Hi Marta, I'd like us to do a folding six-rotor airframe for people who fly small cameras. It's sold bare through our dealers, and the customer adds motors, electronics, battery and camera, 3 kg in all. We'd sell about 2,000 a year. The motor circle is 680 mm for 13-inch propellers, and the bare frame should weigh under 750 g. Folded, with propellers off but motors up to 45 mm across still on, it has to go into our 820 x 330 x 140 mm case. Setting it up should take no tools.

It has to take a 2 g pull-up and a level 3 g landing, outdoors, from -10 to 50 °C, with rotors turning at up to 8,000 rpm. Motors come with M3 holes on 16 x 19, 19 x 25 or 25 x 25 mm crosses. Flight controllers have M3 holes on a 45 mm square and stand up to 30 mm tall. The battery is about 130 x 45 x 35 mm and straps on top. Camera mounts grip two 10 mm rods at 60 mm centres, and a camera 100 mm wide and 150 mm tall must hang clear of the ground. Motor wires should run inside the arms. Customers bolt boards straight on, so what they bolt them to mustn't short them.

Dealers want to sell it as the affordable one, so aim for about €90 to build, packed. We have mills, lathes, a router, saws, a laser cutter, a press brake and the assembly benches. Outside we can call on moulders for plastic and rubber, foundries, extruders, a fastener maker, platers, heat treaters, printing bureaus and the usual stockists of metal, plastics and composites.

## Design

## What the frame has to carry

I budget 600 g for the frame, so take-off mass is 3.6 kg.

- Pull-up at 2 g: 3.6 × 20 / 6 = 12 N on each rotor.
- Level landing at 3 g: 3.6 × 30 / 2 = 54 N on each of two skids.

Six rotors on a 680 mm circle stand 340 mm apart. 13-inch propellers are 330 mm across, which leaves 10 mm between tips.

## Getting 680 mm into the case

| Choice | Option | Result |
|---|---|---|
| Arms | Six rigid | About 640 mm across; the case has 330 |
| | Six folding | Two more hinges, no gain: two opposite arms are 732 mm long and the case has 820 |
| | **Two fixed, four folding** | 732 x 286 mm folded |
| Legs | Rigid | 270 mm tall; the case has 140 |
| | **Folding outward** | 121 mm tall |
| Leg lock | Snap clip alone | 84 N on a clip that I estimate lets go at 90 N |
| | **Clip and pin** | The pin takes the landing |
| Sheet and tube | Aluminium | About 210 g more in arms and centre plates; over 750 g, and it conducts |
| | Carbon and epoxy | Much stiffer, but dear, and it conducts |
| | Glass and epoxy | Insulates; about 100 g more, dearer, hard on cutters |
| | **Phenolic laminate** | Cheap, light, insulates; flexible |

The price decides the last row. I hold the laminate to 50 MPa.

Each folding arm turns about a vertical pivot 42 mm from the centre. Swung 60 degrees, it would lie parallel to the fixed arm with the rotor axes only 42 mm apart, and 45 mm motors would collide. I stop it at 58 degrees, where the axes are 51 mm apart.

## Arms that lock without tools

Two 1.6 mm centre plates, 22 mm apart, hold everything. All arms are 16 mm tubes with 14 mm bores, so the wires run inside. Fixed arms sit in split clamps 42 and 92 mm from the centre. Each folding arm sits in a socket that turns on the pivot, and snaps sideways into a clip 50 mm from it. A second clip holds them folded.

Both kinds overhang their outer support by 248 mm: 12 × 248 = 2,980 N mm over 166 mm³ is 18 MPa. The clip carries 12 × 298 / 50 = 72 N. Thrust acts across its mouth, so it does not push the arm out. I estimate release at 55 to 110 N. At 110 N, a hand at the motor needs 110 × 50 / 298 = 18 N.

Pivot play shows at the rotor multiplied by 298 / 23.6, about thirteen times. The plates' arm pivot holes are therefore reamed to 3 H7, and the pivot screws have a ground 2.97 mm step.

## Legs that the ground tries to fold

The legs splay 16 degrees, which puts each skid 191 × sin 16° = 52.6 mm outboard of its pivot. A landing gives 54 × 52.6 = 2,840 N mm in the folding direction. A 3 mm clevis pin, 27.5 mm from the pivot, passes through both side plates and the tube and takes 103 N. It bends at 51.5 × 4.05 / 2.65 = 79 MPa, which is low for stainless steel. An R-clip keeps it in.

The leg tube is 16 mm with a 0.5 mm wall. At the pin it sees 14.9 × 163.5 / 91.5 = 27 MPa in bending and 2 MPa in compression.

Each leg ends in a slotted adapter, an upright foot plate and two rings bonded to the skid. Rubber ends stand 0.5 mm lower than the rings. On flat, hard ground the skid bends only that far before the rings help. With full payload that happens even when parked: 9 N on a skid end would bend it by 9 × 95³ / (3 × 7,000 × 169) = 2 mm.

## Camera, battery and boards

Two 10 mm rails hang at 60 mm centres in rubber grommets, with 181 mm free below. With all 3 kg at midspan at 3 g, each rail sees 45 × 195 / 4 / 58 = 38 MPa.

The grommets' squeeze may hold a rail endwise with as little as 30 N, and 3 kg at 3 g pulls each rail with 45 N. A rail that slides out in flight drops the camera on whoever is below. So each rail has a 16 mm square aluminium stop outboard of each hanger, too big to pass through the hanger's 14 mm eye. A screw runs through stop and rail, and its holes in the rail bear 45 / (2 × 2.5 × 1) = 9 MPa.

The battery deck stands on 37 mm posts, over the controller's 45 mm hole square. A 45 mm wide battery lies fore and aft, and its straps pass down through slots at its edges.

## How each family is made

| Pieces | Material | Process |
|---|---|---|
| Centre, side, motor and foot plates, deck | Phenolic laminate | Drilled and routed; inside corners rounded for the cutter |
| Arm and leg tubes, skids, rails | Phenolic laminate | Sawn; folding tubes and rails cross-drilled |
| Arm and motor clamps, cap bars, hangers, rail stops, leg mounts, skid holders | Aluminium 6061-T6 | Milled from bar; motor clamps, cap bars and hangers anodised |
| Deck posts, hex spacers | Aluminium 6061-T6 | Bar faced and tapped; posts anodised |
| Foot adapters | Aluminium 6061-T6 | Turned, then milled |
| Sockets, clips | PA6-GF30 | Injection moulded round brass inserts, with draft |
| Grommets, rail plugs, skid dampers | EPDM | Pressed in moulds |
| Pivot screws | 23MnB4 steel | Cold headed, rolled, hardened, ground, plated |

One socket serves all six folding members, and one clip serves all ten places. That makes 12,000 and 20,000 a year, enough to pay for two moulds.

Bought parts are socket and button screws, inserts, M3 wave washers, clevis pins and R-clips. Screws run in brass or aluminium with thread lock, because the rotors shake them.

## Wires

Motor wires leave a fixed tube at its open inner end. On a folding arm they pass either side of the cross screw and out through the socket's forked nose, across the pivot axis, so folding hardly pulls on them. Both lead to the opening in the centre plates.

## Putting it together and repairing it

Hangers, leg mounts, stowage clips and folding arms go on the lower plate. The long clamp screws then stand up through it and guide the clamp halves and upper plate, and cap bars take their threads. The fixed tubes slide in before these screws are tightened. Each leg hooks over the plate's rim and is screwed to its mount. The rails are pushed through their grommets, then get their stops and plugs. Motor mounts slide on slack and are tightened with all six plates level. The deck goes on last.

To change a fixed tube, take off its leg, whose side plates cover two of the clamp screws, then slacken all four and slide the tube out. To change a folding tube, swing it out of its clip and take out its cross screw. The motor mount moves to the new tube. To change a rail, take plug and stop off one end and push it out at the other.

## Check against the brief

- **680 mm circle, 13-inch propellers:** met, 10 mm tip gap.
- **3 kg at 2 g:** to be tested. The arms see 18 MPa, but I trust the margin of the centre plates round pivots and clips least. Their stress there is to be worked out before release.
- **Level 3 g landing:** to be tested. The leg tube sees 29 MPa, and its pin holes bear 103 / (2 × 3 × 0.5) = 34 MPa. I estimate 34 MPa in the side plates and about 40 MPa in the foot plates, beside the rings.
- **Under 750 g:** estimated at 650 g, to be weighed. That is 50 g over my budget and adds 1% to the loads.
- **Case:** met, 732 x 286 x 121 mm; 45 mm motors stay on.
- **No tools:** met by clips and pins. Clip force is to be tested on the first mouldings, cold and hot.
- **Motor, controller and rod patterns:** met. The arm tube is in the way of some motor screws, so the customer takes the motor plate off to bolt the motor on, and levels it again afterwards.
- **Controller height and battery:** met, 37 mm under the deck for a 30 mm controller; slots fit a 45 mm battery.
- **Camera room:** met. 181 mm of height leaves 31 mm for a 150 mm camera's mount and ground clearance, and the side plates stand 137 mm apart for its 100 mm width.
- **Wires inside, boards insulated:** met by 14 mm bores and phenolic plates.
- **Outdoors, -10 to 50 °C, 8,000 rpm:** to be tested. Damp may change the pivot fit, so the plates' swelling has to be worked out against the play there, and the arms' resonance with motors on against the rotors' speeds in flight.
- **€90:** not shown, as it is not costed; parts, assembly and packing must be priced first. Phenolic stock, shared mouldings and simple bar parts serve it.

What I give up:

- **Stiffness.** At about 7 GPa, 12 N lifts a rotor by 12 × 248² × 298 / (3 × 7,000 × 1,331) = 8 mm. The rotors pass through the arms' resonance as they start, and the controller must be tuned for soft arms.
- **Crooked landings.** A 3 g landing on one skid puts an estimated 67 MPa in the side plates and about 80 MPa in the foot plates. 54 N on one skid end puts 54 × 140 / 91.5 = 83 MPa in the leg tube and 54 × 92 / 33.8 = 147 MPa in the skid. All exceed my 50 MPa, the skid by most. This stays open: the brief names only a level landing, so its writer must be asked whether crooked ones count. If they do, skids need a stronger material, as even a solid 10 mm rod would see 51 MPa, leg tubes need thicker walls, and side and foot plates thicker sheet.
- **Rail grip.** I estimate that the grommets' squeeze holds a rail endwise with 30 to 150 N, to be tested. Beyond that the stops hold it, and before release each rail must pass a pull test.

design.py (build123d, millimetres) builds the pieces and their assembly, and ends with product, the parts list, where each made piece names the folder of its shop programs. Its other words: bodies: what moves as one, the first standing still; joins: how the copies of a body hold; joints: a tree, each at 0 in the pose drawn; after: joints that move first; holds_by: the pair that keeps a setting, or hand, or load; lifted: off the floor for this move; flexible: thin and springy; stops: copies that meet at the end of a range; followers: pushed along until they touch; order: each copy with the way it comes from, and how far; show: about six seconds of the product at work; comes_out: pulls right out; bends: pressed aside as the other moves; limbs: a latch, tab or flap that bends as part of its piece; carries: the load of its use; yearly: how many are made in a year; spec: the ratings, loads, sizes and flows of such a product; tools: tool points with their payload; tolerances: datums, sizes and fits that matter, by piece. Part 1 of 2:

FILE: design.py
"""Folding hexacopter frame, 680 mm: a bare airframe with four folding arms, two fixed arms and two folding legs."""
import math

from build123d import *


LAMINATE = "phenolic laminate"
ALUMINIUM, NYLON = "aluminium 6061-T6", "PA6-GF30"

# Screws and their holes. All run in brass or aluminium and take thread lock; M2.5 is tightened to 0.15 N m, M2 to 0.12 N m
M2, M25 = 2, 2.5
M2_CLEAR, M25_CLEAR, M3_CLEAR = 2.2, 2.7, 3.2
CAP_HEADS = {M2: (3.8, 1.5), M25: (4.5, 2)}  # ISO 4762: head diameter, key
BUTTON_HEAD_D, BUTTON_HEAD_H, BUTTON_KEY = 4.7, 1.4, 1.5  # ISO 7380, M2.5
INSERT_D, INSERT_WAIST, INSERT_L, SHORT_INSERT_L = 3.8, 3.2, 5, 3  # M2.5 inserts, moulded in: the nylon fills their waist and their knurl
STEP_D, STEP_OVER, STEPPED_L = 2.97, 0.01, 6.5  # the pivot screw's step is the journal, ground to this size or so much over before plating; it seats on the insert
ARM_PIVOT_HOLE, LEG_PIVOT_HOLE = 3, 3.1  # an arm's holes bear the moment of its thrust and are reamed H7; a leg's leave play for its lock pin
WAVE_BORE, WAVE_D, WAVE_T = 3.2, 7, 0.5  # DIN 137 wave washer for M3, drawn flat
WAVE_ROOM = 0.65  # between plate and screw head: the washer is 0.8 or more high when free, and sheet and step scatter by 0.15
STEPPED_HEAD_D, STEPPED_HEAD_H, STEPPED_KEY, STEPPED_KEY_DEPTH = 5.5, 2, 2, 1.3
STEPPED_NECK_D, STEPPED_NECK_L = 1.95, 0.7  # relief, so that the step seats on the insert
BLIND_THREAD = 5.2  # depth of the blind tapped holes
BLIND_DRILL = 6.2
TAP_DRILL = {M2: 1.6, M25: 2.05}
DRILL_POINT = 140

# Tubes
TUBE_D, ARM_WALL, LEG_WALL = 16, 1, 0.5
ROD_D, RAIL_WALL, SKID_WALL = 10, 1, 0.5
LEG_TUBE_L, SKID_L, RAIL_L = 160, 280, 280

# Arms
MOTOR_R, ARM_END_R = 340, 366
FIXED_START_R = 38
FIXED_AZIMUTHS = (0, 180)
FOLDS = {"rear left arm": (60, -1), "rear right arm": (120, 1), "front right arm": (240, -1), "front left arm": (300, 1)}  # azimuth, way of folding; the nose points to -y
ARM_PIVOT_R, ARM_FOLD = 42, 58  # stowed, two rotor axes stand 51 mm apart: room for motors of 50 mm
FLIGHT_CLIP_AT, STOW_CLIP_AT = 50, 62  # from the pivot

# Centre plates; outlines are given for one quarter
SHEET, GAP = 1.6, 22
PLATE_CORNER = 2
RIM_X = 97
PLATE_OUTLINE = [(RIM_X, 28), (93, 31), (75, 62), (75, 66), (53, 81), (45, 89), (45, 99), (41, 103), (21, 103), (16, 96)]
CENTRE_OPENING = [(31, 10), (25, 17), (14, 17), (10, 14)]
CORNER_WINDOW = [(51, 16), (75, 17), (76, 27), (72, 33), (69, 33), (61, 47), (62, 50), (58, 58), (48, 58), (39, 37), (45, 22)]
END_WINDOW = [(5, 53), (7, 55), (11, 55), (22, 72), (22, 77), (19, 80), (12, 80), (9, 77)]
ARM_SLOTS, ARM_SLOT_W = [(48, 61), (71, 86)], 10  # from, to along the fixed arm
CONTROLLER_PITCH = 45  # the 45 mm square of M3 holes of a flight controller
HUB_SPACER_Y = 48
SPARE_HOLES = [(76.5, 43.5), (69, 55), (13.5, 88)]  # M2.5, for masts and cable ties

# Deck and its posts
POST_D, POST_L = 5, 37
POSTS = [(x, y) for x in (-39, 39) for y in (-21.5, 21.5)] + [(-66, 0), (66, 0)]
DECK_OUTLINE = [(71, 9), (74, 13), (74, 25), (70, 29), (55, 29), (50, 25.5), (35, 25.5), (31, 29), (17, 29), (12, 25.5)]
DECK_SLOT = [(3.5, 5), (5, 8), (5, 14), (2.5, 16.5)]
DECK_SLOT_X = (24, 40.5, 56.5)

# Split clamps on the 16 mm tubes
CLAMP_W, CLAMP_T, CLAMP_PITCH = 27, 5, 22
CLAMP_SPLIT = 0.4  # stays open between the halves, so that the screws squeeze the tube
ARM_CLAMP_R = (42, 92)
ARM_CLAMP_RELIEF_W, ARM_CLAMP_RELIEF = 14, 0.7
MOTOR_CLAMP_H, MOTOR_CLAMP_SPAN, MOTOR_CLAMP_CORNER = 11.2, 44, 1.8  # the upper half leaves room over the tube for the heads of a motor's M3 screws
BELLY_R, BELLY_EAR_H, BELLY_BLEND = 9.2, 6, 4  # the lower half follows the tube
CAP_BAR_W, CAP_BAR_H, CAP_BAR_CHAMFER = 6, 5, 0.8
CAP_BAR_WAIST, CAP_BAR_BLEND = 4.4, 4.5

# Motor plate: M3 holes for the 16 x 19, 19 x 25 and 25 x 25 mm crosses of brushless motors
MOTOR_PLATE_D, MOTOR_PLATE_L, MOTOR_PLATE_W = 38, 49.5, 27.5
MOTOR_SHAFT_HOLE = 9
MOTOR_SMALL, MOTOR_MIDDLE, MOTOR_LARGE = 16, 19, 25  # one diagonal pair is slotted from 19 to 25
MOTOR_SLOT_X, MOTOR_SLOT_L, MOTOR_SLOT_W = 18, 13, 4

# Tube socket: x along the tube from the pivot, z along the pivot
SOCKET_L, SOCKET_W, SOCKET_H, SOCKET_NOSE = 29, 22, GAP, 4  # it fills the gap, so that the wave washers press the plates straight onto it
SOCKET_FLOOR_AT, SOCKET_FORK_AT, SOCKET_FORK_GAP, SOCKET_WIRE_HOLE = 4, 2.5, SOCKET_H - 2 * INSERT_L, 11
SOCKET_SHOULDER = [(10.8, 4.6), (9.4, 6.2), (9.3, 7.2), (7.6, 8), (7.5, 9), (5, 9.8), (4.9, SOCKET_H / 2)]  # ribbed quarter section
SOCKET_TAPER_AT, SOCKET_FORK_CORNER = 6, 0.5
SOCKET_SLIT_W, SOCKET_SLIT_FROM = 2, 6
CROSS_SCREW_AT, CROSS_SEAT_D, CROSS_SEAT_H = 21, 5, 0.3
CROSS_FLAT_AT, CROSS_FLAT_W = 8.2, 4.4  # a flat in the seat keeps the cross insert off the tube
DRAFT = 1

# Tube clip: an open ring on two legs; the mouth opens to +x, the tube runs along y. The ring is strained by 1.2% as the tube passes the throat,
# and by 0.5% while it grips with 85 N. The throat lets an arm go at about 110 N and a thin-walled leg at about 90 N
CLIP_BACK, CLIP_TIP, CLIP_W, CLIP_BACK_W, CLIP_WAIST_AT = 23.5, 7.5, 9, 8, 16.5
CLIP_INSERTS = (14.5, 20)  # behind the tube's axis
CLIP_BORE, CLIP_THROAT, CLIP_MOUTH, CLIP_THROAT_END = 15.96, 15.3, 16.2, 2.6
CLIP_PRELOAD, CLIP_LIP_FLANK = 0.15, 25  # each lip is drawn as moulded, this far into the tube, which it wedges against the back of the ring; the flank's angle
CLIP_LUG_AT, CLIP_TIP_T, CLIP_TAPER_AT = 12, 1.3, 0.5
CLIP_JAW_GAP = 0.45  # room for a jaw to open; an overload presses its back against the plate
CLIP_BEND_AT, CLIP_SPRING = 2, 5.5  # a jaw bends most this far behind the tube's axis; degrees about that place
CLIP_NOTCH_AT, CLIP_NOTCH_H, CLIP_NOTCH_CORNER = 10.5, GAP - 2 * INSERT_L, 2  # leaves the ring an even wall, which gives with the jaws
CLIP_CORE_AT, CLIP_CORE_UP, CLIP_CORE_D = 8.6, 7.5, 2.5  # a hole cores out each shoulder

# Payload rails at the 60 mm pitch of camera gimbals
RAIL_PITCH, RAIL_DROP, HANGER_Y = 60, 11.5, 97.5
HANGER_D, HANGER_T, HANGER_EYE, HANGER_PITCH = 19, 5, 14, 14
GROMMET_D, GROMMET_FLANGE = 20, 2.5
GROMMET_BORE = 9.4  # the rail is pushed in wetted with alcohol
STOP_W, STOP_T, STOP_BORE, STOP_CORNER = 16, 5, 10.1, 2  # wider than the hanger's eye; it lies against the grommet, and its screw passes through the rail
PLUG_HEAD_L, PLUG_CORNER = 3, 1.5
PLUG_D, PLUG_L, PLUG_HOLLOW = 8.3, 6, 4  # the stem in the rail's bore

# Leg hinge; the side plate's outline is given from the pivot, x outward and y up
LEG_PIVOT_X, LEG_PIVOT_DROP, LEG_SPLAY = 83, 12.1, 16
LEG_FOLD = 90 - LEG_SPLAY
LEG_CLIP_AT, LEG_CLIP_TRAVEL = 34, 1.2  # the clip is clamped in slots, which set it to the pinned leg
MOUNT_L, MOUNT_W, MOUNT_T, MOUNT_X = 27, 10, 5, 65
MOUNT_EAR_W, MOUNT_SCREW_OUT, MOUNT_SCREW_DROP = 4.5, 3, 3.1  # the side plates butt against the ears
SPACER_AF = 5
SPACER_AT = (17.6, (SOCKET_W + SPACER_AF) / 2)  # it is tightened with the folded leg's socket lying on its flat; its corners clear the fixed arm by 0.3
HOOK_GAP, HOOK_REACH, HOOK_LEAD_IN = 1.7, 2.3, 0.4  # the side plate hooks closely over the rim of the lower plate
HEAD_NOTCH_FROM, HEAD_NOTCH_DEPTH, HOOK_TOP = 3.8, 3.6, 16.5  # room for the head of a clamp screw
SIDE_OUTLINE = [(20, HOOK_TOP), (22, 14), (22, 1), (18, -2), (16, -13), (14, -15), (12, -28), (13, -34), (11, -38), (7, -39.5), (5.5, -38.5), (0, -40), (-1.5, -41.5), (-12, -41.5),
                (-14.5, -37.5), (-4.5, -23), (-5.5, -18), (-8, -16), (-10.5, -4), (-11, 1), (MOUNT_X - MOUNT_W / 2 + MOUNT_EAR_W - LEG_PIVOT_X, 4.5)]
SIDE_WINDOW = [(-2, -5), (6, -5), (9.5, -9), (9, -12), (7.5, -13.5), (7, -17), (8, -18.5), (7.5, -22), (1, -22), (-0.5, -18.5), (0, -16.5), (-1, -13.5), (-2.5, -12), (-4, -8)]
SIDE_CORNER = 1

# Leg lock: a pin through both side plates and the tube, between socket and clip, bears the landing; it is pulled out to fold the leg
LOCK_AT, LOCK_HOLE = 27.5, 3.2  # from the pivot; the window ends short of it to leave a web
LOCK_PIN_D, LOCK_PIN_L, LOCK_HEAD_D, LOCK_HEAD_H = 3, 28, 5, 1  # clevis pin ISO 2341 B
LOCK_EYE, LOCK_EYE_FROM_END, LOCK_CHAMFER = 0.8, 1.6, 0.5
R_CLIP_WIRE, R_CLIP_L, R_CLIP_LOOP, R_CLIP_BEND, R_CLIP_RISE = 0.7, 16, 1.7, 1.4, 2.3  # radii of the wire's middle; the bends' centres stand so far off the straight leg
R_CLIP_PRELOAD = 0.2  # the waved leg is drawn unsprung, this far into the pin that it grips
LOCK_PIN_PULL, R_CLIP_PULL = 30, 12  # until each is clear

# Foot; heights are measured up the leg from the skid's axis
FOOT_PLATE_L, FOOT_PLATE_H, FOOT_PLATE_T, FOOT_PLATE_LOW = 100, 20, 1.4, 6.4
FOOT_PLATE_END_H, FOOT_PLATE_TOP_L = 8, 24
FOOT_SLIT = 1.6  # the foot plate butts on its floor and is bonded to both cheeks with epoxy
ADAPTER_LOW, ADAPTER_L, ADAPTER_NOSE_D, ADAPTER_NOSE_L = 7, 20, 12, 3
ADAPTER_SCREWS, ADAPTER_HEAD_HOLE = (12.5, 22.5), 4.2  # the heads pass the near cheek and clamp the plate to the far one
SPIGOT_D, SPIGOT_L, SPIGOT_SCREW_AT = 14.8, 24, 9  # bonded into the leg tube with epoxy; the screw sets the skid fore and aft
SPIGOT_BORES = ((12, 11), (8, 22))  # diameter, depth
HOLDER_D, HOLDER_H, HOLDER_W, HOLDER_SPAN = 14, 19, 6, 90
HOLDER_SCREW_H, HOLDER_BLEND = 9.5, 2
HOLDER_TAB_T, HOLDER_STEP_H = 2.8, 6.2  # the foot plate lies against the tab, over a step in the ring
HOLDER_BORE = 10.1  # the 10 mm skid is bonded in with epoxy
DAMPER_D, DAMPER_L, DAMPER_RIM_L, DAMPER_COLLAR_D, DAMPER_END, DAMPER_BORE = 15, 9, 5, 13, 2, 9.5
LEAD_IN = 0.3

# Worked out
PLATE_TOP = GAP / 2 + SHEET
SOCKET_MOUTH = SOCKET_L - SOCKET_NOSE
FOLDING_TUBE_L = ARM_END_R - ARM_PIVOT_R - SOCKET_FLOOR_AT
FIXED_TUBE_L = ARM_END_R - FIXED_START_R
LEG_L = SOCKET_FLOOR_AT + LEG_TUBE_L + ADAPTER_L + ADAPTER_LOW
ARM_Z = DAMPER_D / 2 + LEG_L * math.cos(math.radians(LEG_SPLAY)) + LEG_PIVOT_DROP + PLATE_TOP
MOUNT_SCREW_AT = (MOUNT_X + MOUNT_SCREW_OUT - LEG_PIVOT_X, LEG_PIVOT_DROP - MOUNT_SCREW_DROP)
MOUNT_HOLE_IN = (MOUNT_W - MOUNT_EAR_W) / 2
MOUNT_HOLE_X = MOUNT_X - MOUNT_HOLE_IN
PIVOT_STEP_L = SHEET + WAVE_ROOM
STOP_AT = HANGER_Y + HANGER_T / 2 + GROMMET_FLANGE + STOP_T / 2  # from the middle of the rail
LIP_AT = math.sqrt((TUBE_D / 2 - CLIP_PRELOAD) ** 2 - (CLIP_THROAT / 2) ** 2)
BOTH = (1, -1)
UP = (Align.CENTER, Align.CENTER, Align.MIN)
DOWN = (Align.CENTER, Align.CENTER, Align.MAX)
FACES = [Rot(0, 0, 0), Rot(180, 0, 0)]  # the two sides of a pair of plates

# Places of the inserts in a clip and in a socket
CLIP_INSERT_PLACES = [face * Pos(-back, 0, GAP / 2) for face in FACES for back in CLIP_INSERTS]
PIVOT_INSERT_PLACES = [face * Pos(0, 0, SOCKET_H / 2) for face in FACES]
CROSS_INSERT_PLACE = Pos(CROSS_SCREW_AT, CROSS_FLAT_AT + SHORT_INSERT_L, 0) * Rot(-90, 0, 0)

# Frames in the hub. An arm's or leg's frame has x along the tube, z along the pivot, and folds toward +y
FIXED_ARMS = [Rot(0, 0, azimuth) for azimuth in FIXED_AZIMUTHS]
ARM_ROOTS = [Rot(0, 0, azimuth) * Pos(ARM_PIVOT_R, 0, 0) * Rot(90 - 90 * way, 0, 0) for azimuth, way in FOLDS.values()]
FLIGHT_CLIPS = [root * Pos(FLIGHT_CLIP_AT, 0, 0) * Rot(0, 0, 90) for root in ARM_ROOTS]
STOW_CLIPS = [root * Rot(0, 0, ARM_FOLD) * Pos(STOW_CLIP_AT, 0, 0) * Rot(0, 0, -90) for root in ARM_ROOTS]
ARM_CLAMPS = [arm * Pos(r, 0, 0) for arm in FIXED_ARMS for r in ARM_CLAMP_R]
HANGERS = [Pos(x * RAIL_PITCH / 2, y * HANGER_Y, -PLATE_TOP - RAIL_DROP) for x in BOTH for y in BOTH]


def all_round(quarter):
    """The corners of a figure that is symmetric about both axes, from those of its first quarter."""
    half = quarter + [(-x, y) for x, y in reversed(quarter)]
    return half + [(-x, -y) for x, y in half]


def rounded(corners, radius):
    with BuildSketch() as figure:
        with BuildLine():
            Polyline(*corners, close=True)
        make_face()
        fillet(figure.vertices(), radius)
    return figure.sketch


def blind_thread(d):
    """The room of a blind tapped hole, down from z = 0: thread, tap drill and its point."""
    core = TAP_DRILL[d] / 2
    point = core / math.tan(math.radians(DRILL_POINT / 2))
    with BuildPart() as room:
        with BuildSketch(Plane.XZ):
            Polygon((0, 0), (0, -BLIND_DRILL - point), (core, -BLIND_DRILL), (core, -BLIND_THREAD), (d / 2, -BLIND_THREAD), (d / 2, 0), align=None)
        revolve()
    return room.part


def spots(places):
    return [(place.position.X, place.position.Y) for place in places]


# ---- Plates

def make_centre_plate():
    windows = [all_round(CENTRE_OPENING)]
    windows += [[(sx * x, sy * y) for x, y in CORNER_WINDOW] for sx in BOTH for sy in BOTH]
    windows += [[(x, sy * y) for x, y in END_WINDOW] + [(-x, sy * y) for x, y in reversed(END_WINDOW)] for sy in BOTH]
    with BuildPart() as plate:
        extrude(rounded(all_round(PLATE_OUTLINE), PLATE_CORNER), SHEET, dir=(0, 0, 1))
        for window in windows:
            extrude(rounded(window, PLATE_CORNER), SHEET, dir=(0, 0, 1), mode=Mode.SUBTRACT)
        with BuildSketch():
            for start, end in ARM_SLOTS:
                with GridLocations(start + end, 0, 2, 1):
                    RectangleRounded(end - start, ARM_SLOT_W, 1.5 * PLATE_CORNER)
        extrude(amount=SHEET, mode=Mode.SUBTRACT)
        with Locations((0, 0, SHEET)), Locations(*spots(ARM_ROOTS)):
            CounterSinkHole(ARM_PIVOT_HOLE / 2, ARM_PIVOT_HOLE / 2 + LEAD_IN, counter_sink_angle=90)  # the lead-in lies on the outer face, under the washer
        with Locations(*spots(clip * Pos(-back, 0, 0) for clip in FLIGHT_CLIPS + STOW_CLIPS for back in CLIP_INSERTS)):
            Hole(M25_CLEAR / 2)
        with Locations(*spots(ARM_CLAMPS), (MOUNT_HOLE_X, 0), (-MOUNT_HOLE_X, 0)), GridLocations(0, CLAMP_PITCH, 1, 2):
            Hole(M25_CLEAR / 2)
        with Locations(*spots(HANGERS)), GridLocations(HANGER_PITCH, 0, 2, 1):
            Hole(M25_CLEAR / 2)
        with Locations(*POSTS, *all_round(SPARE_HOLES)):
            Hole(M25_CLEAR / 2)
        with GridLocations(0, 2 * HUB_SPACER_Y, 1, 2):
            Hole(M2_CLEAR / 2)
        with GridLocations(CONTROLLER_PITCH, CONTROLLER_PITCH, 2, 2):
            Hole(M3_CLEAR / 2)
    return plate.part


def make_deck():
    with BuildPart() as deck:
        extrude(rounded(all_round(DECK_OUTLINE), PLATE_CORNER), SHEET, dir=(0, 0, 1))
        with BuildSketch():
            with Locations(*[(side * x, 0) for x in DECK_SLOT_X for side in BOTH]):
                add(rounded(all_round(DECK_SLOT), PLATE_CORNER))
        extrude(amount=SHEET, mode=Mode.SUBTRACT)
        with Locations(*POSTS):
            Hole(M25_CLEAR / 2)
    return deck.part


def make_motor_plate():
    with BuildPart() as plate:
        with BuildSketch() as outline:
            Rectangle(MOTOR_PLATE_L, MOTOR_PLATE_W)
            Circle(MOTOR_PLATE_D / 2)
            fillet(outline.vertices().filter_by(lambda v: abs(v.X) > MOTOR_PLATE_D / 2), 2.5)
            fillet(outline.vertices().filter_by(lambda v: abs(math.hypot(v.X, v.Y) - MOTOR_PLATE_D / 2) < 0.01), 12)
            with GridLocations(2 * MOTOR_SLOT_X, 0, 2, 1):
                SlotOverall(MOTOR_SLOT_L, MOTOR_SLOT_W, rotation=90, mode=Mode.SUBTRACT)
            with PolarLocations((MOTOR_MIDDLE + MOTOR_LARGE) / 4, 2, start_angle=135):
                SlotCenterToCenter((MOTOR_LARGE - MOTOR_MIDDLE) / 2, M3_CLEAR, mode=Mode.SUBTRACT)
        extrude(amount=SHEET)
        Hole(MOTOR_SHAFT_HOLE / 2)
        for pitch, angle in ((MOTOR_SMALL, 0), (MOTOR_MIDDLE, 90), (MOTOR_LARGE, 45)):
            with PolarLocations(pitch / 2, 2, start_angle=angle):
                Hole(M3_CLEAR / 2)
        with GridLocations(MOTOR_CLAMP_SPAN, CLAMP_PITCH, 2, 2):
            Hole(M25_CLEAR / 2)
    return plate.part


def make_side_plate():
    top, hook = LEG_PIVOT_DROP, RIM_X - LEG_PIVOT_X - HOOK_REACH
    upper_edge = [(SIDE_OUTLINE[-1][0], top), (HEAD_NOTCH_FROM, top), (HEAD_NOTCH_FROM, top - HEAD_NOTCH_DEPTH), (hook, top - HEAD_NOTCH_DEPTH), (hook, HOOK_TOP)]
    with BuildPart() as plate:
        with BuildSketch() as outline:
            add(rounded(SIDE_OUTLINE + upper_edge, SIDE_CORNER))
            with Locations((hook, top + HOOK_GAP / 2)):
                SlotCenterToCenter(2 * HOOK_REACH, HOOK_GAP, mode=Mode.SUBTRACT)
            fillet(outline.vertices().filter_by(lambda v: abs(v.X - hook) < 0.01 and top - 0.01 < v.Y < top + HOOK_GAP + 0.01), HOOK_LEAD_IN)
            add(rounded(SIDE_WINDOW, SIDE_CORNER), mode=Mode.SUBTRACT)
            with Locations(*[Rot(0, 0, LEG_SPLAY) * Pos(-back, -LEG_CLIP_AT) for back in CLIP_INSERTS]):
                SlotCenterToCenter(LEG_CLIP_TRAVEL, M25_CLEAR, mode=Mode.SUBTRACT)
        extrude(amount=SHEET, dir=(0, 0, 1))
        Hole(LEG_PIVOT_HOLE / 2)
        with Locations(MOUNT_SCREW_AT, SPACER_AT):
            Hole(M2_CLEAR / 2)
        with Locations(Rot(0, 0, LEG_SPLAY) * Pos(0, -LOCK_AT)):
            Hole(LOCK_HOLE / 2)
    return plate.part


def make_foot_plate():
    """Its origin lies on the skid's axis."""
    low, end, top = FOOT_PLATE_LOW, FOOT_PLATE_LOW + FOOT_PLATE_END_H, FOOT_PLATE_LOW + FOOT_PLATE_H
    half = [(FOOT_PLATE_L / 2, low), (FOOT_PLATE_L / 2, end), (FOOT_PLATE_TOP_L / 2, top)]
    with BuildPart() as plate:
        extrude(rounded(half + [(-x, y) for x, y in reversed(half)], PLATE_CORNER), FOOT_PLATE_T, dir=(0, 0, 1))
        with Locations(*[(0, h) for h in ADAPTER_SCREWS], *[(side * HOLDER_SPAN / 2, HOLDER_SCREW_H) for side in BOTH]):
            Hole(M2_CLEAR / 2)
    return plate.part


# ---- Tubes

def tube(d, wall, length, cross_holes=()):
    with BuildPart() as piece:
        with BuildSketch(Plane.YZ):
            Circle(d / 2)
            Circle(d / 2 - wall, mode=Mode.SUBTRACT)
        extrude(amount=length)
        for x in cross_holes:
            with Locations(Pos(x, 0, 0) * Rot(90, 0, 0)):
                Hole(M25_CLEAR / 2)
    return piece.part


ROOT_HOLE_AT = CROSS_SCREW_AT - SOCKET_FLOOR_AT
FOOT_HOLE_AT = LEG_TUBE_L - SPIGOT_SCREW_AT
LOCK_HOLE_AT = LOCK_AT - SOCKET_FLOOR_AT


def make_folding_arm_tube():
    return tube(TUBE_D, ARM_WALL, FOLDING_TUBE_L, [ROOT_HOLE_AT])


def make_fixed_arm_tube():
    return tube(TUBE_D, ARM_WALL, FIXED_TUBE_L)


def make_leg_tube():
    with BuildPart() as leg:
        add(tube(TUBE_D, LEG_WALL, LEG_TUBE_L, [ROOT_HOLE_AT, FOOT_HOLE_AT]))
        with Locations((LOCK_HOLE_AT, 0, 0)):
            Hole(LOCK_HOLE / 2)
    return leg.part


def make_skid():
    return tube(ROD_D, SKID_WALL, SKID_L)


def make_rail():
    return tube(ROD_D, RAIL_WALL, RAIL_L, [RAIL_L / 2 - STOP_AT, RAIL_L / 2 + STOP_AT])


# ---- Aluminium fittings

def clamp_half(height, hole, corner=0):
    """Half of a split clamp. The tube runs along x through the origin, and the half lies above it."""
    with BuildPart() as half:
        with BuildSketch(Plane.XY.offset(CLAMP_SPLIT / 2)) as outline:
            Rectangle(CLAMP_T, CLAMP_W)
            if corner:
                fillet(outline.vertices(), corner)
        extrude(amount=height - CLAMP_SPLIT / 2)
        with Locations(Rot(0, 90, 0)):
            Hole(TUBE_D / 2)
        with GridLocations(0, CLAMP_PITCH, 1, 2):
            Hole(hole / 2)
    return half.part


def make_arm_clamp():
    with BuildPart() as half:
        add(clamp_half(GAP / 2, M25_CLEAR))
        with Locations((0, 0, GAP / 2)):
            Box(CLAMP_T, ARM_CLAMP_RELIEF_W, ARM_CLAMP_RELIEF, align=DOWN, mode=Mode.SUBTRACT)
    return half.part


def make_upper_motor_clamp():
    return clamp_half(MOTOR_CLAMP_H, M25_CLEAR, MOTOR_CLAMP_CORNER)


def make_lower_motor_clamp():
    with BuildPart() as half:
        add(clamp_half(MOTOR_CLAMP_H, M25, MOTOR_CLAMP_CORNER))
        with BuildSketch(Plane.YZ) as end_view:
            Rectangle(CLAMP_W + 2, 2 * BELLY_EAR_H)
            Circle(BELLY_R)
            fillet(end_view.vertices().filter_by(lambda v: abs(v.X) < BELLY_R and abs(abs(v.Y) - BELLY_EAR_H) < 0.01), BELLY_BLEND)
        extrude(amount=CLAMP_T, both=True, mode=Mode.INTERSECT)
    return half.part


def cap_bar_outline():
    with BuildSketch() as outline:
        Rectangle(CAP_BAR_WAIST, CLAMP_PITCH)
        with GridLocations(0, CLAMP_PITCH, 1, 2):
            Circle(CAP_BAR_W / 2)
        fillet(outline.vertices().filter_by(lambda v: abs(v.Y) < CLAMP_PITCH / 2 - 1), CAP_BAR_BLEND)
    return outline.sketch


def make_cap_bar():
    with BuildPart() as bar:
        extrude(cap_bar_outline(), CAP_BAR_H, dir=(0, 0, 1))
        chamfer(bar.edges().group_by(Axis.Z)[-1], CAP_BAR_CHAMFER)
        with GridLocations(0, CLAMP_PITCH, 1, 2):
            Hole(M25 / 2)
    return bar.part


def make_deck_post():
    with BuildPart() as post:
        Cylinder(POST_D / 2, POST_L, align=UP)
        chamfer(post.edges().filter_by(GeomType.CIRCLE), LEAD_IN)
        with Locations(Pos(0, 0, POST_L), Rot(180, 0, 0)):
            add(blind_thread(M25), mode=Mode.SUBTRACT)
    return post.part


def make_hex_spacer():
    with BuildPart() as spacer:
        with BuildSketch():
            RegularPolygon(SPACER_AF / 2, 6, major_radius=False)
        extrude(amount=GAP / 2, both=True)
        with Locations(Pos(0, 0, GAP / 2), Rot(180, 0, 0) * Pos(0, 0, GAP / 2)):
            add(blind_thread(M2), mode=Mode.SUBTRACT)
    return spacer.part


def make_rail_hanger():
    """The rail runs along y through the origin."""
    with BuildPart() as hanger:
        with BuildSketch(Plane.XZ):
            Circle(HANGER_D / 2)
            Rectangle(HANGER_D, RAIL_DROP, align=(Align.CENTER, Align.MIN))
            Circle(HANGER_EYE / 2, mode=Mode.SUBTRACT)
        extrude(amount=HANGER_T / 2, both=True)
        chamfer(hanger.edges().filter_by(GeomType.CIRCLE).filter_by(lambda e: abs(e.radius - HANGER_EYE / 2) < 0.01), LEAD_IN)
        with Locations((0, 0, RAIL_DROP)), GridLocations(HANGER_PITCH, 0, 2, 1):
            add(blind_thread(M25), mode=Mode.SUBTRACT)
    return hanger.part


def make_rail_stop():
    """The rail runs along y through the origin; the screw enters from +x."""
    with BuildPart() as stop:
        with BuildSketch(Plane.XZ):
            RectangleRounded(STOP_W, STOP_W, STOP_CORNER)
            Circle(STOP_BORE / 2, mode=Mode.SUBTRACT)
        extrude(amount=STOP_T / 2, both=True)
        with Locations(Rot(0, 90, 0)):
            Cylinder(M25_CLEAR / 2, STOP_W, align=UP, mode=Mode.SUBTRACT)
            Cylinder(M25 / 2, STOP_W, align=DOWN, mode=Mode.SUBTRACT)
    return stop.part


def make_leg_mount():
    """It hangs from z = 0: ears for the plate's screws at -x, the lug between the side plates at +x."""
    with BuildPart() as mount:
        with BuildSketch():
            Rectangle(MOUNT_W, GAP)
            with Locations((-MOUNT_HOLE_IN, 0)):
                Rectangle(MOUNT_EAR_W, MOUNT_L)
        extrude(amount=-MOUNT_T)
        with Locations((-MOUNT_HOLE_IN, 0)), GridLocations(0, CLAMP_PITCH, 1, 2):
            Hole(M25 / 2)
        with Locations(*[Pos(MOUNT_SCREW_OUT, side * GAP / 2, -MOUNT_SCREW_DROP) * Rot(-90 * side, 0, 0) for side in BOTH]):
            add(blind_thread(M2), mode=Mode.SUBTRACT)
    return mount.part


def make_foot_adapter():
    """z runs up the leg from the skid's axis; the screws enter from -x."""
    shoulder = ADAPTER_LOW + ADAPTER_L
    top = shoulder + SPIGOT_L
    with BuildPart() as adapter:
        with BuildSketch(Plane.XZ):
            Polygon((0, ADAPTER_LOW), (ADAPTER_NOSE_D / 2, ADAPTER_LOW), (TUBE_D / 2, ADAPTER_LOW + ADAPTER_NOSE_L), (TUBE_D / 2, shoulder), (SPIGOT_D / 2, shoulder),
                    (SPIGOT_D / 2, top - 2 * LEAD_IN), (SPIGOT_D / 2 - 2 * LEAD_IN, top), (0, top), align=None)
        revolve()
        with Locations((0, 0, top)):
            for bore, depth in SPIGOT_BORES:
                Hole(bore / 2, depth)
        with Locations(((FOOT_PLATE_T - FOOT_SLIT) / 2, 0, 0)):
            Box(FOOT_SLIT, 2 * TUBE_D, FOOT_PLATE_LOW + FOOT_PLATE_H, align=UP, mode=Mode.SUBTRACT)
        with Locations(Pos(0, 0, shoulder + SPIGOT_SCREW_AT) * Rot(0, 90, 0)):
            Cylinder(M25 / 2, TUBE_D, align=UP, mode=Mode.SUBTRACT)
            Cylinder(M25_CLEAR / 2, TUBE_D, align=DOWN, mode=Mode.SUBTRACT)
        with Locations(*[Pos(FOOT_PLATE_T / 2, 0, h) * Rot(0, -90, 0) for h in ADAPTER_SCREWS]):
            Cylinder(ADAPTER_HEAD_HOLE / 2, TUBE_D, align=UP, mode=Mode.SUBTRACT)
            add(blind_thread(M2), mode=Mode.SUBTRACT)
    return adapter.part


HOLDER_FACES = (-FOOT_PLATE_T / 2 - HOLDER_TAB_T, -FOOT_PLATE_T / 2)


def holder_outline(blend=HOLDER_BLEND):
    inner, outer = HOLDER_FACES
    with BuildSketch() as outline:
        Circle(HOLDER_D / 2)
        with Locations((inner, 0)):
            Rectangle(outer - inner, HOLDER_H - HOLDER_D / 2, align=Align.MIN)
        fillet(outline.vertices().filter_by(lambda v: 1 < v.Y <= HOLDER_D / 2), blend)
    return outline.sketch


def make_skid_holder():
    """A ring round the skid, with a tapped tab for the foot plate."""
    with BuildPart() as holder:
        extrude(holder_outline(), HOLDER_W / 2, both=True)
        Hole(HOLDER_BORE / 2)
        chamfer(holder.edges().filter_by(GeomType.CIRCLE).filter_by(lambda e: abs(e.radius - HOLDER_BORE / 2) < 0.01), LEAD_IN)
        with Locations((HOLDER_FACES[1], HOLDER_STEP_H, 0)):
            Box(HOLDER_D, HOLDER_D, HOLDER_W, align=(Align.MIN, Align.MIN, Align.CENTER), mode=Mode.SUBTRACT)
        with Locations(Pos(0, HOLDER_SCREW_H, 0) * Rot(0, 90, 0)):
            Hole(M2 / 2)
    return holder.part


# ---- Mouldings

def drafted(outline, height):
    """The outline, drawn in by the draft to both sides of the parting at z = 0."""
    with BuildPart() as body:
        extrude(outline, height / 2, dir=(0, 0, 1), taper=DRAFT)
        mirror(about=Plane.XY)
    return body.part


def insert_body(length):
    """The outside of an insert, down from z = 0; its knurl is left off."""
    band, waist, land = INSERT_D / 2, INSERT_WAIST / 2, length / 3
    with BuildPart() as body:
        with BuildSketch(Plane.XZ):
            Polygon((0, 0), (0, -length), (band, -length), (band, land - length), (waist, land - length), (waist, -land), (band, -land), (band, 0), align=None)
        revolve()
    return body.part


def cross_flat(length):
    """The shallow groove in the socket's seat, on whose floor the cross insert ends."""
    with BuildPart() as groove:
        with Locations((CROSS_SCREW_AT - CROSS_FLAT_W / 2, 0, 0)):
            Box(length, CROSS_FLAT_AT, CROSS_FLAT_W, align=(Align.MIN, Align.MIN, Align.CENTER))
    return groove.part


def fork_gap(length):
    """The gap in the socket's nose that lets the motor wires out, seen from the side."""
    with BuildSketch() as gap:
        with Locations((SOCKET_FORK_AT, 0)):
            RectangleRounded(length, SOCKET_FORK_GAP, SOCKET_FORK_CORNER, align=(Align.MAX, Align.CENTER))
    return gap.sketch


def make_tube_socket():
    reach = math.hypot(SOCKET_TAPER_AT, SOCKET_W / 2 + 1)
    tangent = math.atan2(SOCKET_W / 2 + 1, SOCKET_TAPER_AT) + math.acos(SOCKET_NOSE / reach)
    nose = (SOCKET_NOSE * math.cos(tangent), SOCKET_NOSE * math.sin(tangent))
    with BuildSketch() as plan:
        with BuildLine():
            Polyline(nose, (SOCKET_TAPER_AT, SOCKET_W / 2 + 1), (SOCKET_MOUTH + 1, SOCKET_W / 2 + 1), (SOCKET_MOUTH + 1, -SOCKET_W / 2 - 1), (SOCKET_TAPER_AT, -SOCKET_W / 2 - 1), (nose[0], -nose[1]))
            ThreePointArc((nose[0], -nose[1]), (-SOCKET_NOSE, 0), nose)
        make_face()
    with BuildPart() as socket:
        with BuildSketch(Plane.YZ.offset(SOCKET_MOUTH)):
            upper = [(SOCKET_W / 2, 0), *SOCKET_SHOULDER, *[(-y, z) for y, z in reversed(SOCKET_SHOULDER)]]
            Polygon(*upper, *[(-y, -z) for y, z in upper], align=None)
        extrude(amount=-SOCKET_L - 1)
        add(drafted(plan.sketch, SOCKET_H + 1), mode=Mode.INTERSECT)
        with BuildSketch(Plane.YZ.offset(SOCKET_FLOOR_AT)):
            Circle(TUBE_D / 2)  # seat of the 16 mm tube
        extrude(amount=SOCKET_L, mode=Mode.SUBTRACT)
        with Locations(Pos(SOCKET_MOUTH, 0, 0) * Rot(0, 90, 0)):
            Cone(TUBE_D / 2 - 1, TUBE_D / 2 + 2 * LEAD_IN, 1 + 2 * LEAD_IN, align=DOWN, mode=Mode.SUBTRACT)
        with Locations(Rot(0, 90, 0)):
            Hole(SOCKET_WIRE_HOLE / 2)
        extrude(Plane.XZ * fork_gap(SOCKET_L), SOCKET_W, both=True, mode=Mode.SUBTRACT)
        with BuildSketch():
            with Locations((SOCKET_SLIT_FROM + SOCKET_L / 2, 0)):
                SlotOverall(SOCKET_L, SOCKET_SLIT_W)
        extrude(amount=SOCKET_H, both=True, mode=Mode.SUBTRACT)
        add(cross_flat(SOCKET_L), mode=Mode.SUBTRACT)
        with Locations(*PIVOT_INSERT_PLACES):
            add(insert_body(INSERT_L), mode=Mode.SUBTRACT)
        with Locations(CROSS_INSERT_PLACE):
            add(insert_body(SHORT_INSERT_L), mode=Mode.SUBTRACT)
        with Locations(Pos(CROSS_SCREW_AT, -SOCKET_W / 2 - CROSS_SEAT_H, 0) * Rot(90, 0, 0)):
            Cylinder(CROSS_SEAT_D / 2, 1, align=DOWN)
        with Locations(Pos(CROSS_SCREW_AT, 0, 0) * Rot(90, 0, 0)):
            Cylinder(M25_CLEAR / 2, SOCKET_W, align=UP, mode=Mode.SUBTRACT)
    return socket.part


def clip_mouth():
    """Bore, lips, throat and lead-in of the clip, seen along the tube."""
    with BuildSketch() as mouth:
        Circle(CLIP_BORE / 2)
        with Locations(*[Pos(LIP_AT, side * CLIP_THROAT / 2) * Rot(0, 0, -side * CLIP_LIP_FLANK) * Pos(0, side) for side in BOTH]):
            Rectangle(TUBE_D / 2, 2, mode=Mode.SUBTRACT)
        lip = [(0, CLIP_THROAT / 2), (CLIP_THROAT_END, CLIP_THROAT / 2), (CLIP_TIP, CLIP_MOUTH / 2), (CLIP_TIP + 1, CLIP_MOUTH / 2)]
        Polygon(*[(x, -z) for x, z in lip], *reversed(lip), align=None)
    return mouth.sketch


def clip_notch():
    """The gap between the clip's legs, and the holes in its shoulders."""
    with BuildSketch() as notch:
        with Locations((-CLIP_CORE_AT, 0)), GridLocations(0, 2 * CLIP_CORE_UP, 1, 2):
            Circle(CLIP_CORE_D / 2)
        with Locations((-CLIP_NOTCH_AT, 0)):
            RectangleRounded(CLIP_BACK, CLIP_NOTCH_H, CLIP_NOTCH_CORNER, align=(Align.MAX, Align.CENTER))
    return notch.sketch


def make_tube_clip():
    upper = [(-CLIP_BACK - 1, GAP / 2), (-CLIP_LUG_AT, GAP / 2), (CLIP_TAPER_AT, GAP / 2 - CLIP_JAW_GAP), (CLIP_TIP, CLIP_MOUTH / 2 + CLIP_TIP_T)]
    side = [(-CLIP_BACK, CLIP_BACK_W / 2), (-CLIP_INSERTS[1], CLIP_BACK_W / 2), (-CLIP_WAIST_AT, CLIP_W / 2), (CLIP_TIP, CLIP_W / 2)]
    with BuildSketch() as plan:
        Polygon(*[(x, -y) for x, y in side], *reversed(side), align=None)
        fillet(plan.vertices().filter_by(lambda v: v.X in (-CLIP_BACK, CLIP_TIP)), 1.5)
    with BuildPart() as clip:
        with BuildSketch(Plane.XZ):
            Polygon(*[(x, -z) for x, z in upper], *reversed(upper), align=None)
            add(clip_mouth(), mode=Mode.SUBTRACT)
            add(clip_notch(), mode=Mode.SUBTRACT)
        extrude(amount=CLIP_W, both=True)
        add(drafted(plan.sketch, GAP + 1), mode=Mode.INTERSECT)
        with Locations(*CLIP_INSERT_PLACES):
            add(insert_body(INSERT_L), mode=Mode.SUBTRACT)
    return clip.part


def make_rail_grommet():
    neck, face = HANGER_T / 2, HANGER_T / 2 + GROMMET_FLANGE
    half = [(HANGER_EYE / 2, neck), (GROMMET_D / 2, neck), (GROMMET_D / 2, face), (GROMMET_BORE / 2, face)]
    with BuildPart() as grommet:
        with BuildSketch(Plane.XZ) as section:
            Polygon(*[(r, -z) for r, z in reversed(half)], *half, align=None)
            fillet(section.vertices().filter_by(lambda v: abs(v.Y) > face - 0.01), 0.8)
        revolve()
    return grommet.part


def make_rail_plug():
    """A six-sided head on a hollow stem; the rail's end stands on z = 0."""
    with BuildPart() as plug:
        with BuildSketch() as head:
            RegularPolygon(ROD_D / 2, 6)
            fillet(head.vertices(), PLUG_CORNER)
        extrude(amount=-PLUG_HEAD_L)
        fillet(plug.edges().group_by(Axis.Z)[0], 0.5)
        Cylinder(PLUG_D / 2, PLUG_L, align=UP)
        chamfer(plug.edges().group_by(Axis.Z)[-1], 2 * LEAD_IN)
        Cylinder(PLUG_HOLLOW / 2, PLUG_L, align=UP, mode=Mode.SUBTRACT)
    return plug.part


def make_skid_damper():
    """The skid's end stands on z = 0."""
    with BuildPart() as damper:
        with BuildSketch(Plane.XZ) as section:
            Polygon((0, -DAMPER_END), (DAMPER_D / 2, -DAMPER_END), (DAMPER_D / 2, DAMPER_RIM_L - DAMPER_END), (DAMPER_COLLAR_D / 2, DAMPER_RIM_L - DAMPER_END + 1),
                    (DAMPER_COLLAR_D / 2, DAMPER_L - DAMPER_END), (DAMPER_BORE / 2, DAMPER_L - DAMPER_END), (DAMPER_BORE / 2, 0), (0, 0), align=None)
            fillet(section.vertices().filter_by(lambda v: v.X > DAMPER_D / 2 - 0.01), 1)
            fillet(section.vertices().group_by(Axis.Y)[-1], 0.5)
        revolve()
    return damper.part


# ---- Screws and inserts: the origin is under the head, the shank points to -z

def make_pivot_screw():
    with BuildPart() as screw:
        Cylinder(STEPPED_HEAD_D / 2, STEPPED_HEAD_H, align=UP)
        chamfer(screw.edges().group_by(Axis.Z)[-1], LEAD_IN)
        Cylinder(STEP_D / 2, PIVOT_STEP_L, align=DOWN)
        Cylinder(STEPPED_NECK_D / 2, STEPPED_L, align=DOWN)
        with Locations((0, 0, -STEPPED_L)):
            Cylinder(M25 / 2, STEPPED_L - PIVOT_STEP_L - STEPPED_NECK_L, align=UP)
        with BuildSketch(Plane.XY.offset(STEPPED_HEAD_H)):
            RegularPolygon(STEPPED_KEY / 2, 6, major_radius=False)
        extrude(amount=-STEPPED_KEY_DEPTH, mode=Mode.SUBTRACT)
    return screw.part


def cap_screw(d, length):
    head, key = CAP_HEADS[d]
    with BuildPart() as screw:
        Cylinder(head / 2, d, align=UP)
        chamfer(screw.edges().group_by(Axis.Z)[-1], 0.08 * d)
        Cylinder(d / 2, length, align=DOWN)
        chamfer(screw.edges().group_by(Axis.Z)[0], 0.12 * d)
        with BuildSketch(Plane.XY.offset(d)):
            RegularPolygon(key / 2, 6, major_radius=False)
        extrude(amount=-0.55 * d, mode=Mode.SUBTRACT)
    return screw.part


def button_screw(length):
    with BuildPart() as screw:
        with BuildSketch(Plane.XZ):
            with BuildLine():
                crown, rim = (0.95, BUTTON_HEAD_H), (BUTTON_HEAD_D / 2, 0.2)
                Polyline(crown, (0, BUTTON_HEAD_H), (0, -length), (M25 / 2 - LEAD_IN, -length), (M25 / 2, LEAD_IN - length), (M25 / 2, 0), (BUTTON_HEAD_D / 2, 0), rim)
                RadiusArc(crown, rim, 2.7)
            make_face()
        revolve()
        with BuildSketch(Plane.XY.offset(BUTTON_HEAD_H)):
            RegularPolygon(BUTTON_KEY / 2, 6, major_radius=False)
        extrude(amount=-0.9, mode=Mode.SUBTRACT)
    return screw.part


def brass_insert(length):
    with BuildPart() as insert:
        add(insert_body(length))
        Hole(M25 / 2)
    return insert.part


def wave_washer():
    with BuildPart() as washer:
        Cylinder(WAVE_D / 2, WAVE_T, align=UP)
        Hole(WAVE_BORE / 2)
    return washer.part


def clevis_pin():
    with BuildPart() as pin:
        Cylinder(LOCK_HEAD_D / 2, LOCK_HEAD_H, align=UP)
        Cylinder(LOCK_PIN_D / 2, LOCK_PIN_L, align=DOWN)
        ends = pin.edges().group_by(Axis.Z)
        chamfer(ends[0] + ends[-1], LOCK_CHAMFER)
        with Locations(Pos(0, 0, LOCK_EYE_FROM_END - LOCK_PIN_L) * Rot(0, 90, 0)):
            Hole(LOCK_EYE / 2)
    return pin.part


def r_clip():
    """The pin runs along z through the origin. The straight leg lies in its eye, along x, and the waved leg grips it; the loop is at -x."""
    grip = (LOCK_PIN_D + R_CLIP_WIRE) / 2 - R_CLIP_PRELOAD
    bend = Vector(math.sqrt((grip + R_CLIP_BEND) ** 2 - R_CLIP_RISE ** 2), R_CLIP_RISE)
    first_bend = Vector(-bend.X, bend.Y)
    loop = Vector(first_bend.X - math.sqrt((R_CLIP_BEND + R_CLIP_LOOP) ** 2 - (R_CLIP_RISE - R_CLIP_LOOP) ** 2), R_CLIP_LOOP)
    tip = loop.X - R_CLIP_LOOP - R_CLIP_WIRE / 2 + R_CLIP_L
    with BuildPart() as clip:
        with BuildLine() as wire:
            last = Line((tip, 0), (loop.X, 0))
            for end in (loop + (first_bend - loop).normalized() * R_CLIP_LOOP, first_bend.normalized() * grip, bend.normalized() * grip, bend + Vector(1, -1).normalized() * R_CLIP_BEND):
                last = TangentArc(last @ 1, end, tangent=last % 1)
        with BuildSketch(Plane.YZ.offset(tip)):
            Circle(R_CLIP_WIRE / 2)
        sweep(path=wire.line)
    return clip.part

# ---- Places in the product

HUB = Pos(0, 0, ARM_Z)
ALONG_Y, ALONG_X = Rot(90, 0, 0), Rot(0, -90, 0)  # a screw that is driven toward +y, toward +x
LEGS = ("left leg", "right leg")
sides = [HUB * arm for arm in FIXED_ARMS]
hinges = [side * Pos(LEG_PIVOT_X, 0, -PLATE_TOP - LEG_PIVOT_DROP) * Rot(90, 0, 0) for side in sides]
leg_roots = [hinge * Rot(0, 0, LEG_SPLAY - 90) for hinge in hinges]
feet = [root * Pos(LEG_L, 0, 0) * Rot(0, 0, 90) for root in leg_roots]  # x outward, y up the leg, z along the skid
lock_pins = [root * face * Pos(LOCK_AT, 0, PLATE_TOP) for root, face in zip(leg_roots, FACES)]  # both heads look forward
r_clips = [pin * Pos(0, 0, LOCK_EYE_FROM_END - LOCK_PIN_L) for pin in lock_pins]  # loop up, so that a landing drives it home
holders = [foot * Pos(0, 0, end * HOLDER_SPAN / 2) for foot in feet for end in BOTH]
roots = [HUB * root for root in ARM_ROOTS] + leg_roots
clips = [HUB * clip for clip in FLIGHT_CLIPS] + [root * Pos(LEG_CLIP_AT, 0, 0) * Rot(0, 0, 90) for root in leg_roots] + [HUB * clip for clip in STOW_CLIPS]
clip_inserts = [clip * place for clip in clips for place in CLIP_INSERT_PLACES]
pivot_inserts = [root * place for root in roots for place in PIVOT_INSERT_PLACES]
arm_clamps = [HUB * clamp for clamp in ARM_CLAMPS]
hangers = [HUB * hanger for hanger in HANGERS]
rails = [HUB * Pos(x * RAIL_PITCH / 2, 0, -PLATE_TOP - RAIL_DROP) * ALONG_Y for x in BOTH]  # z along the rail
rail_stops = [side * Pos(RAIL_PITCH / 2, y * STOP_AT, -PLATE_TOP - RAIL_DROP) for side in sides for y in BOTH]  # x outward
hub_spacers = [HUB * Pos(0, end * HUB_SPACER_Y, 0) for end in BOTH]
spacers = hub_spacers + [hinge * Pos(*SPACER_AT) for hinge in hinges]
motors = [HUB * Rot(0, 0, azimuth) * Pos(MOTOR_R, 0, 0) for azimuth in (*FIXED_AZIMUTHS, *(azimuth for azimuth, _ in FOLDS.values()))]
motor_clamps = [motor * Pos(end * MOTOR_CLAMP_SPAN / 2, 0, 0) for motor in motors for end in BOTH]
BLUE_CLAMPS = 8  # those of the two front arms are red
DECK_Z = PLATE_TOP + POST_L

if __name__ == "__main__":
    centre_plate, side_plate, foot_plate, motor_plate = make_centre_plate(), make_side_plate(), make_foot_plate(), make_motor_plate()
    folding_tube, fixed_tube, leg_tube, skid, rail = make_folding_arm_tube(), make_fixed_arm_tube(), make_leg_tube(), make_skid(), make_rail()
    arm_clamp, upper_clamp, lower_clamp, cap_bar = make_arm_clamp(), make_upper_motor_clamp(), make_lower_motor_clamp(), make_cap_bar()
    post, spacer, hanger, mount = make_deck_post(), make_hex_spacer(), make_rail_hanger(), make_leg_mount()
    adapter, holder, socket, clip = make_foot_adapter(), make_skid_holder(), make_tube_socket(), make_tube_clip()
    grommet, plug, damper, pivot_screw = make_rail_grommet(), make_rail_plug(), make_skid_damper(), make_pivot_screw()
    insert, short_insert, washer = brass_insert(INSERT_L), brass_insert(SHORT_INSERT_L), wave_washer()
    lock_pin, keeper, rail_stop = clevis_pin(), r_clip(), make_rail_stop()
    m2x4, m2x6, m25x6 = cap_screw(M2, 4), cap_screw(M2, 6), cap_screw(M25, 6)
    m25x18, m25x22, m25x30, button_m25x16 = cap_screw(M25, 18), cap_screw(M25, 22), cap_screw(M25, 30), button_screw(16)
    assembly = Compound(children=[
        *[HUB * face * Pos(0, 0, GAP / 2) * centre_plate for face in reversed(FACES)],  # Centre plate
        *[place * spacer for place in spacers],  # Hex spacer
        *[place * face * Pos(0, 0, PLATE_TOP) * m2x6 for place in spacers for face in FACES],  # Spacer screw, thread lock
        HUB * Pos(0, 0, DECK_Z) * make_deck(),  # Deck-1
        *[HUB * Pos(x, y, PLATE_TOP) * post for x, y in POSTS],  # Deck post
        *[HUB * Pos(x, y, GAP / 2) * FACES[1] * m25x6 for x, y in POSTS],  # Post screw, thread lock
        *[HUB * Pos(x, y, DECK_Z + SHEET) * m25x6 for x, y in POSTS],  # Deck screw, thread lock
        *[side * Pos(FIXED_START_R, 0, 0) * fixed_tube for side in sides],  # Fixed arm tube
        *[place * face * arm_clamp for place in arm_clamps for face in FACES],  # Arm clamp
        *[place * Pos(0, 0, PLATE_TOP) * cap_bar for place in arm_clamps],  # Cap bar
        *[place * FACES[1] * Pos(0, y * CLAMP_PITCH / 2, PLATE_TOP) * m25x30 for place in arm_clamps for y in BOTH],  # Arm clamp screw, thread lock
        *[root * socket for root in roots],  # Tube socket
        *[place * insert for place in pivot_inserts],  # Pivot insert
        *[place * Pos(0, 0, SHEET) * washer for place in pivot_inserts],  # Wave washer
        *[place * Pos(0, 0, PIVOT_STEP_L) * pivot_screw for place in pivot_inserts],  # Pivot screw, thread lock
        *[root * CROSS_INSERT_PLACE * short_insert for root in roots],  # Cross insert
        *[root * Pos(CROSS_SCREW_AT, -SOCKET_W / 2 - CROSS_SEAT_H, 0) * ALONG_Y * m25x22 for root in roots],  # Cross screw, thread lock
        *[root * Pos(SOCKET_FLOOR_AT, 0, 0) * folding_tube for root in roots[:len(FOLDS)]],  # Folding arm tube
        *[place * clip for place in clips],  # Tube clip
        *[place * insert for place in clip_inserts],  # Clip insert
        *[place * Pos(0, 0, SHEET) * m25x6 for place in clip_inserts],  # Clip screw, thread lock
        *[motor * Pos(0, 0, MOTOR_CLAMP_H) * motor_plate for motor in motors],  # Motor plate
        *[place * upper_clamp for place in motor_clamps[:BLUE_CLAMPS]],  # Blue upper clamp
        *[place * upper_clamp for place in motor_clamps[BLUE_CLAMPS:]],  # Red upper clamp
        *[place * FACES[1] * lower_clamp for place in motor_clamps[:BLUE_CLAMPS]],  # Blue lower clamp
        *[place * FACES[1] * lower_clamp for place in motor_clamps[BLUE_CLAMPS:]],  # Red lower clamp
        *[place * Pos(0, y * CLAMP_PITCH / 2, MOTOR_CLAMP_H + SHEET) * m25x18 for place in motor_clamps for y in BOTH],  # Motor clamp screw, thread lock
        *[place * hanger for place in hangers],  # Rail hanger
        *[place * Pos(x * HANGER_PITCH / 2, 0, RAIL_DROP + SHEET) * m25x6 for place in hangers for x in BOTH],  # Hanger screw, thread lock
        *[place * ALONG_Y * grommet for place in hangers],  # Rail grommet
        *[place * Rot(0, 90, 0) * Pos(-RAIL_L / 2, 0, 0) * Rot(90, 0, 0) * rail for place in rails],  # Payload rail
        *[place * rail_stop for place in rail_stops],  # Rail stop
        *[place * Pos(STOP_W / 2, 0, 0) * Rot(0, 90, 0) * button_m25x16 for place in rail_stops],  # Stop screw, thread lock
        *[place * face * Pos(0, 0, -RAIL_L / 2) * Rot(0, 0, 90) * plug for place in rails for face in FACES],  # Rail plug
        *[side * Pos(MOUNT_X, 0, -PLATE_TOP) * mount for side in sides],  # Leg mount
        *[side * Pos(MOUNT_HOLE_X, y * CLAMP_PITCH / 2, -GAP / 2) * m25x6 for side in sides for y in BOTH],  # Mount screw, thread lock
        *[hinge * Pos(0, 0, z) * side_plate for hinge in hinges for z in (GAP / 2, -PLATE_TOP)],  # Side plate
        *[hinge * Pos(*MOUNT_SCREW_AT) * face * Pos(0, 0, PLATE_TOP) * m2x6 for hinge in hinges for face in FACES],  # Side plate screw, thread lock
        *[root * Pos(SOCKET_FLOOR_AT, 0, 0) * leg_tube for root in leg_roots],  # Leg tube
        *[place * lock_pin for place in lock_pins],  # Lock pin
        *[place * keeper for place in r_clips],  # R-clip
        *[foot * Rot(-90, 0, 0) * adapter for foot in feet],  # Foot adapter
        *[root * Pos(SOCKET_FLOOR_AT + FOOT_HOLE_AT, -TUBE_D / 2, 0) * ALONG_Y * button_m25x16 for root in leg_roots],  # Spigot screw, thread lock
        *[foot * Rot(0, 90, 0) * Pos(0, 0, -FOOT_PLATE_T / 2) * foot_plate for foot in feet],  # Foot plate
        *[foot * Pos(-FOOT_PLATE_T / 2, h, 0) * ALONG_X * m2x6 for foot in feet for h in ADAPTER_SCREWS],  # Adapter screw, thread lock
        *[place * holder for place in holders],  # Skid holder
        *[place * Pos(FOOT_PLATE_T / 2, HOLDER_SCREW_H, 0) * Rot(0, 90, 0) * m2x4 for place in holders],  # Holder screw, thread lock
        *[foot * Rot(0, 90, 0) * Pos(-SKID_L / 2, 0, 0) * skid for foot in feet],  # Skid
        *[foot * face * Pos(0, 0, -SKID_L / 2) * damper for foot in feet for face in FACES],  # Skid damper
    ])


# ---- The product. Pivots are counted 0 to 3 for the arms, 4 and 5 for the legs; clips 6 to 9 hold the folded arms

def copy(name, k):
    return f"{name}{', thread lock' if name.endswith('screw') else ''}-{k + 1}"


def copies(name, k, each):
    """The copies that belong to the k-th place, where each place has so many."""
    return [copy(name, each * k + i) for i in range(each)]


def way(frame, x, y, z):
    return [round(v, 6) for v in (frame * Pos(x, y, z)).position - frame.position]


def put(what, frame, direction, travel=30):
    return {"put": what if isinstance(what, list) else [what], "from": way(frame, *direction), "travel": travel}


def from_both_sides(names, frame, travel=10):
    half = len(names) // 2
    return [put(names[:half], frame, ABOVE, travel), put(names[half:], frame, BELOW, travel)]


def facing(names, frame, direction):
    """Of the copies on the two faces of a frame, those that look that way in the product."""
    half = len(names) // 2
    return names[:half] if way(frame, *ABOVE)[2] * direction[2] > 0 else names[half:]


def motor_clamp(half, k):
    return copy(f"Blue {half} clamp", k) if k < BLUE_CLAMPS else copy(f"Red {half} clamp", k - BLUE_CLAMPS)


def motor_mount(m):
    return [copy("Motor plate", m), *copies("Motor clamp screw", m, 4), *[motor_clamp(half, 2 * m + end) for half in ("upper", "lower") for end in (0, 1)]]


def root_parts(k):
    return [copy("Tube socket", k), TUBES[k], *socket_inserts(k), copy("Cross screw", k), *copies("Wave washer", k, 2), *copies("Pivot screw", k, 2)]


def socket_inserts(k):
    return [*copies("Pivot insert", k, 2), copy("Cross insert", k)]


def foot_parts(f):
    return [copy(name, f) for name in ("Foot adapter", "Spigot screw", "Foot plate", "Skid")] + [c for name in ("Adapter screw", "Skid holder", "Holder screw", "Skid damper") for c in copies(name, f, 2)]


def clip_group(k):
    return {"group": f"clip {k + 1}", "steps": [{"put": [copy("Tube clip", k)]}, *from_both_sides(copies("Clip insert", k, 4), clips[k])]}


def pivot_group(k):
    """The wave washer is threaded on its screw, and goes in with it."""
    return {"group": f"pivot {k + 1}", "steps": [{"put": [copy("Pivot screw", k)]}, put(copy("Wave washer", k), pivot_inserts[k], BELOW, 10)]}


def pivots(k):
    return [f"@pivot {2 * k + 1}", f"@pivot {2 * k + 2}"]


def root_steps(k):
    """Socket with its inserts, tube and cross screw; the tube's clip is slid on from the free end."""
    root = roots[k]
    return [{"put": [copy("Tube socket", k)]}, *from_both_sides(copies("Pivot insert", k, 2), root), put(copy("Cross insert", k), root, (0, 1, 0), 10),
            put(TUBES[k], root, (1, 0, 0)), put(copy("Cross screw", k), root, (0, -1, 0)), put(f"@clip {k + 1}", root, (1, 0, 0), FOLDING_TUBE_L)]


def motor_group(m):
    """The four screws stand in the upturned plate and pilot the clamp halves; they stay slack until the mount is on its tube."""
    halves = lambda half: [motor_clamp(half, 2 * m + end) for end in (0, 1)]
    return {"group": f"motor mount {m + 1}", "steps": [
        {"put": [copy("Motor plate", m)]}, put(copies("Motor clamp screw", m, 4), HUB, ABOVE), put(halves("upper"), HUB, BELOW), put(halves("lower"), HUB, BELOW)]}


def foot_group(f):
    foot = feet[f]
    return {"group": f"foot {f + 1}", "steps": [
        {"put": [copy("Foot adapter", f)]}, put(copy("Foot plate", f), foot, (0, -1, 0)), put(copies("Adapter screw", f, 2), foot, (-1, 0, 0), 15),
        put(copies("Skid holder", f, 2), foot, (-1, 0, 0), 15), put(copies("Holder screw", f, 2), foot, (1, 0, 0), 10), put(copy("Skid", f), foot, ABOVE, SKID_L),
        *from_both_sides(copies("Skid damper", f, 2)[::-1], foot, 15)]}


def leg_group(f):
    k, hinge = len(FOLDS) + f, hinges[f]
    near, far = copies("Side plate", f, 2)
    return {"group": f"leg {f + 1}", "steps": [
        *root_steps(k), put(f"@foot {f + 1}", roots[k], (1, 0, 0), SPIGOT_L + 10), put(copy("Spigot screw", f), roots[k], (0, -1, 0)),
        put(near, hinge, ABOVE), put(copy("Hex spacer", 2 + f), hinge, BELOW), put(far, hinge, BELOW),
        *from_both_sides(pivots(k), hinge),
        put(copy("Lock pin", f), lock_pins[f], ABOVE, LOCK_PIN_PULL), put(copy("R-clip", f), r_clips[f], (-1, 0, 0), R_CLIP_PULL),
        *from_both_sides(copies("Clip screw", k, 4), hinge), *from_both_sides(copies("Spacer screw", 2 + f, 2), hinge)]}


def hub_screws(direction):
    """The screws that hold pivots, clips and spacers to the upper or the lower plate."""
    return [*[put(facing(pivots(k), roots[k], direction), HUB, direction, 10) for k in ARMS],
            put([c for k in (*ARMS, *STOWED) for c in facing(copies("Clip screw", k, 4), clips[k], direction)], HUB, direction, 10),
            put([c for k in (0, 1) for c in facing(copies("Spacer screw", k, 2), HUB, direction)], HUB, direction, 10)]


def jaw(k, side):
    return f"clip {k + 1} jaw {'a' if side > 0 else 'b'}"


def bought_insert(length, grams):
    return {"bought": f"mould-in insert M2.5 x {length}, knurled, with waist", "material": "brass", "finish": "brass", "grams": grams,
            "threads": [{"male": False, "d": M25, "pitch": 0.45, "from": [0, 0, 0], "to": [0, 0, -length]}]}


def made(folder, material, finish):
    return {"folder": folder, "material": material, "finish": finish}
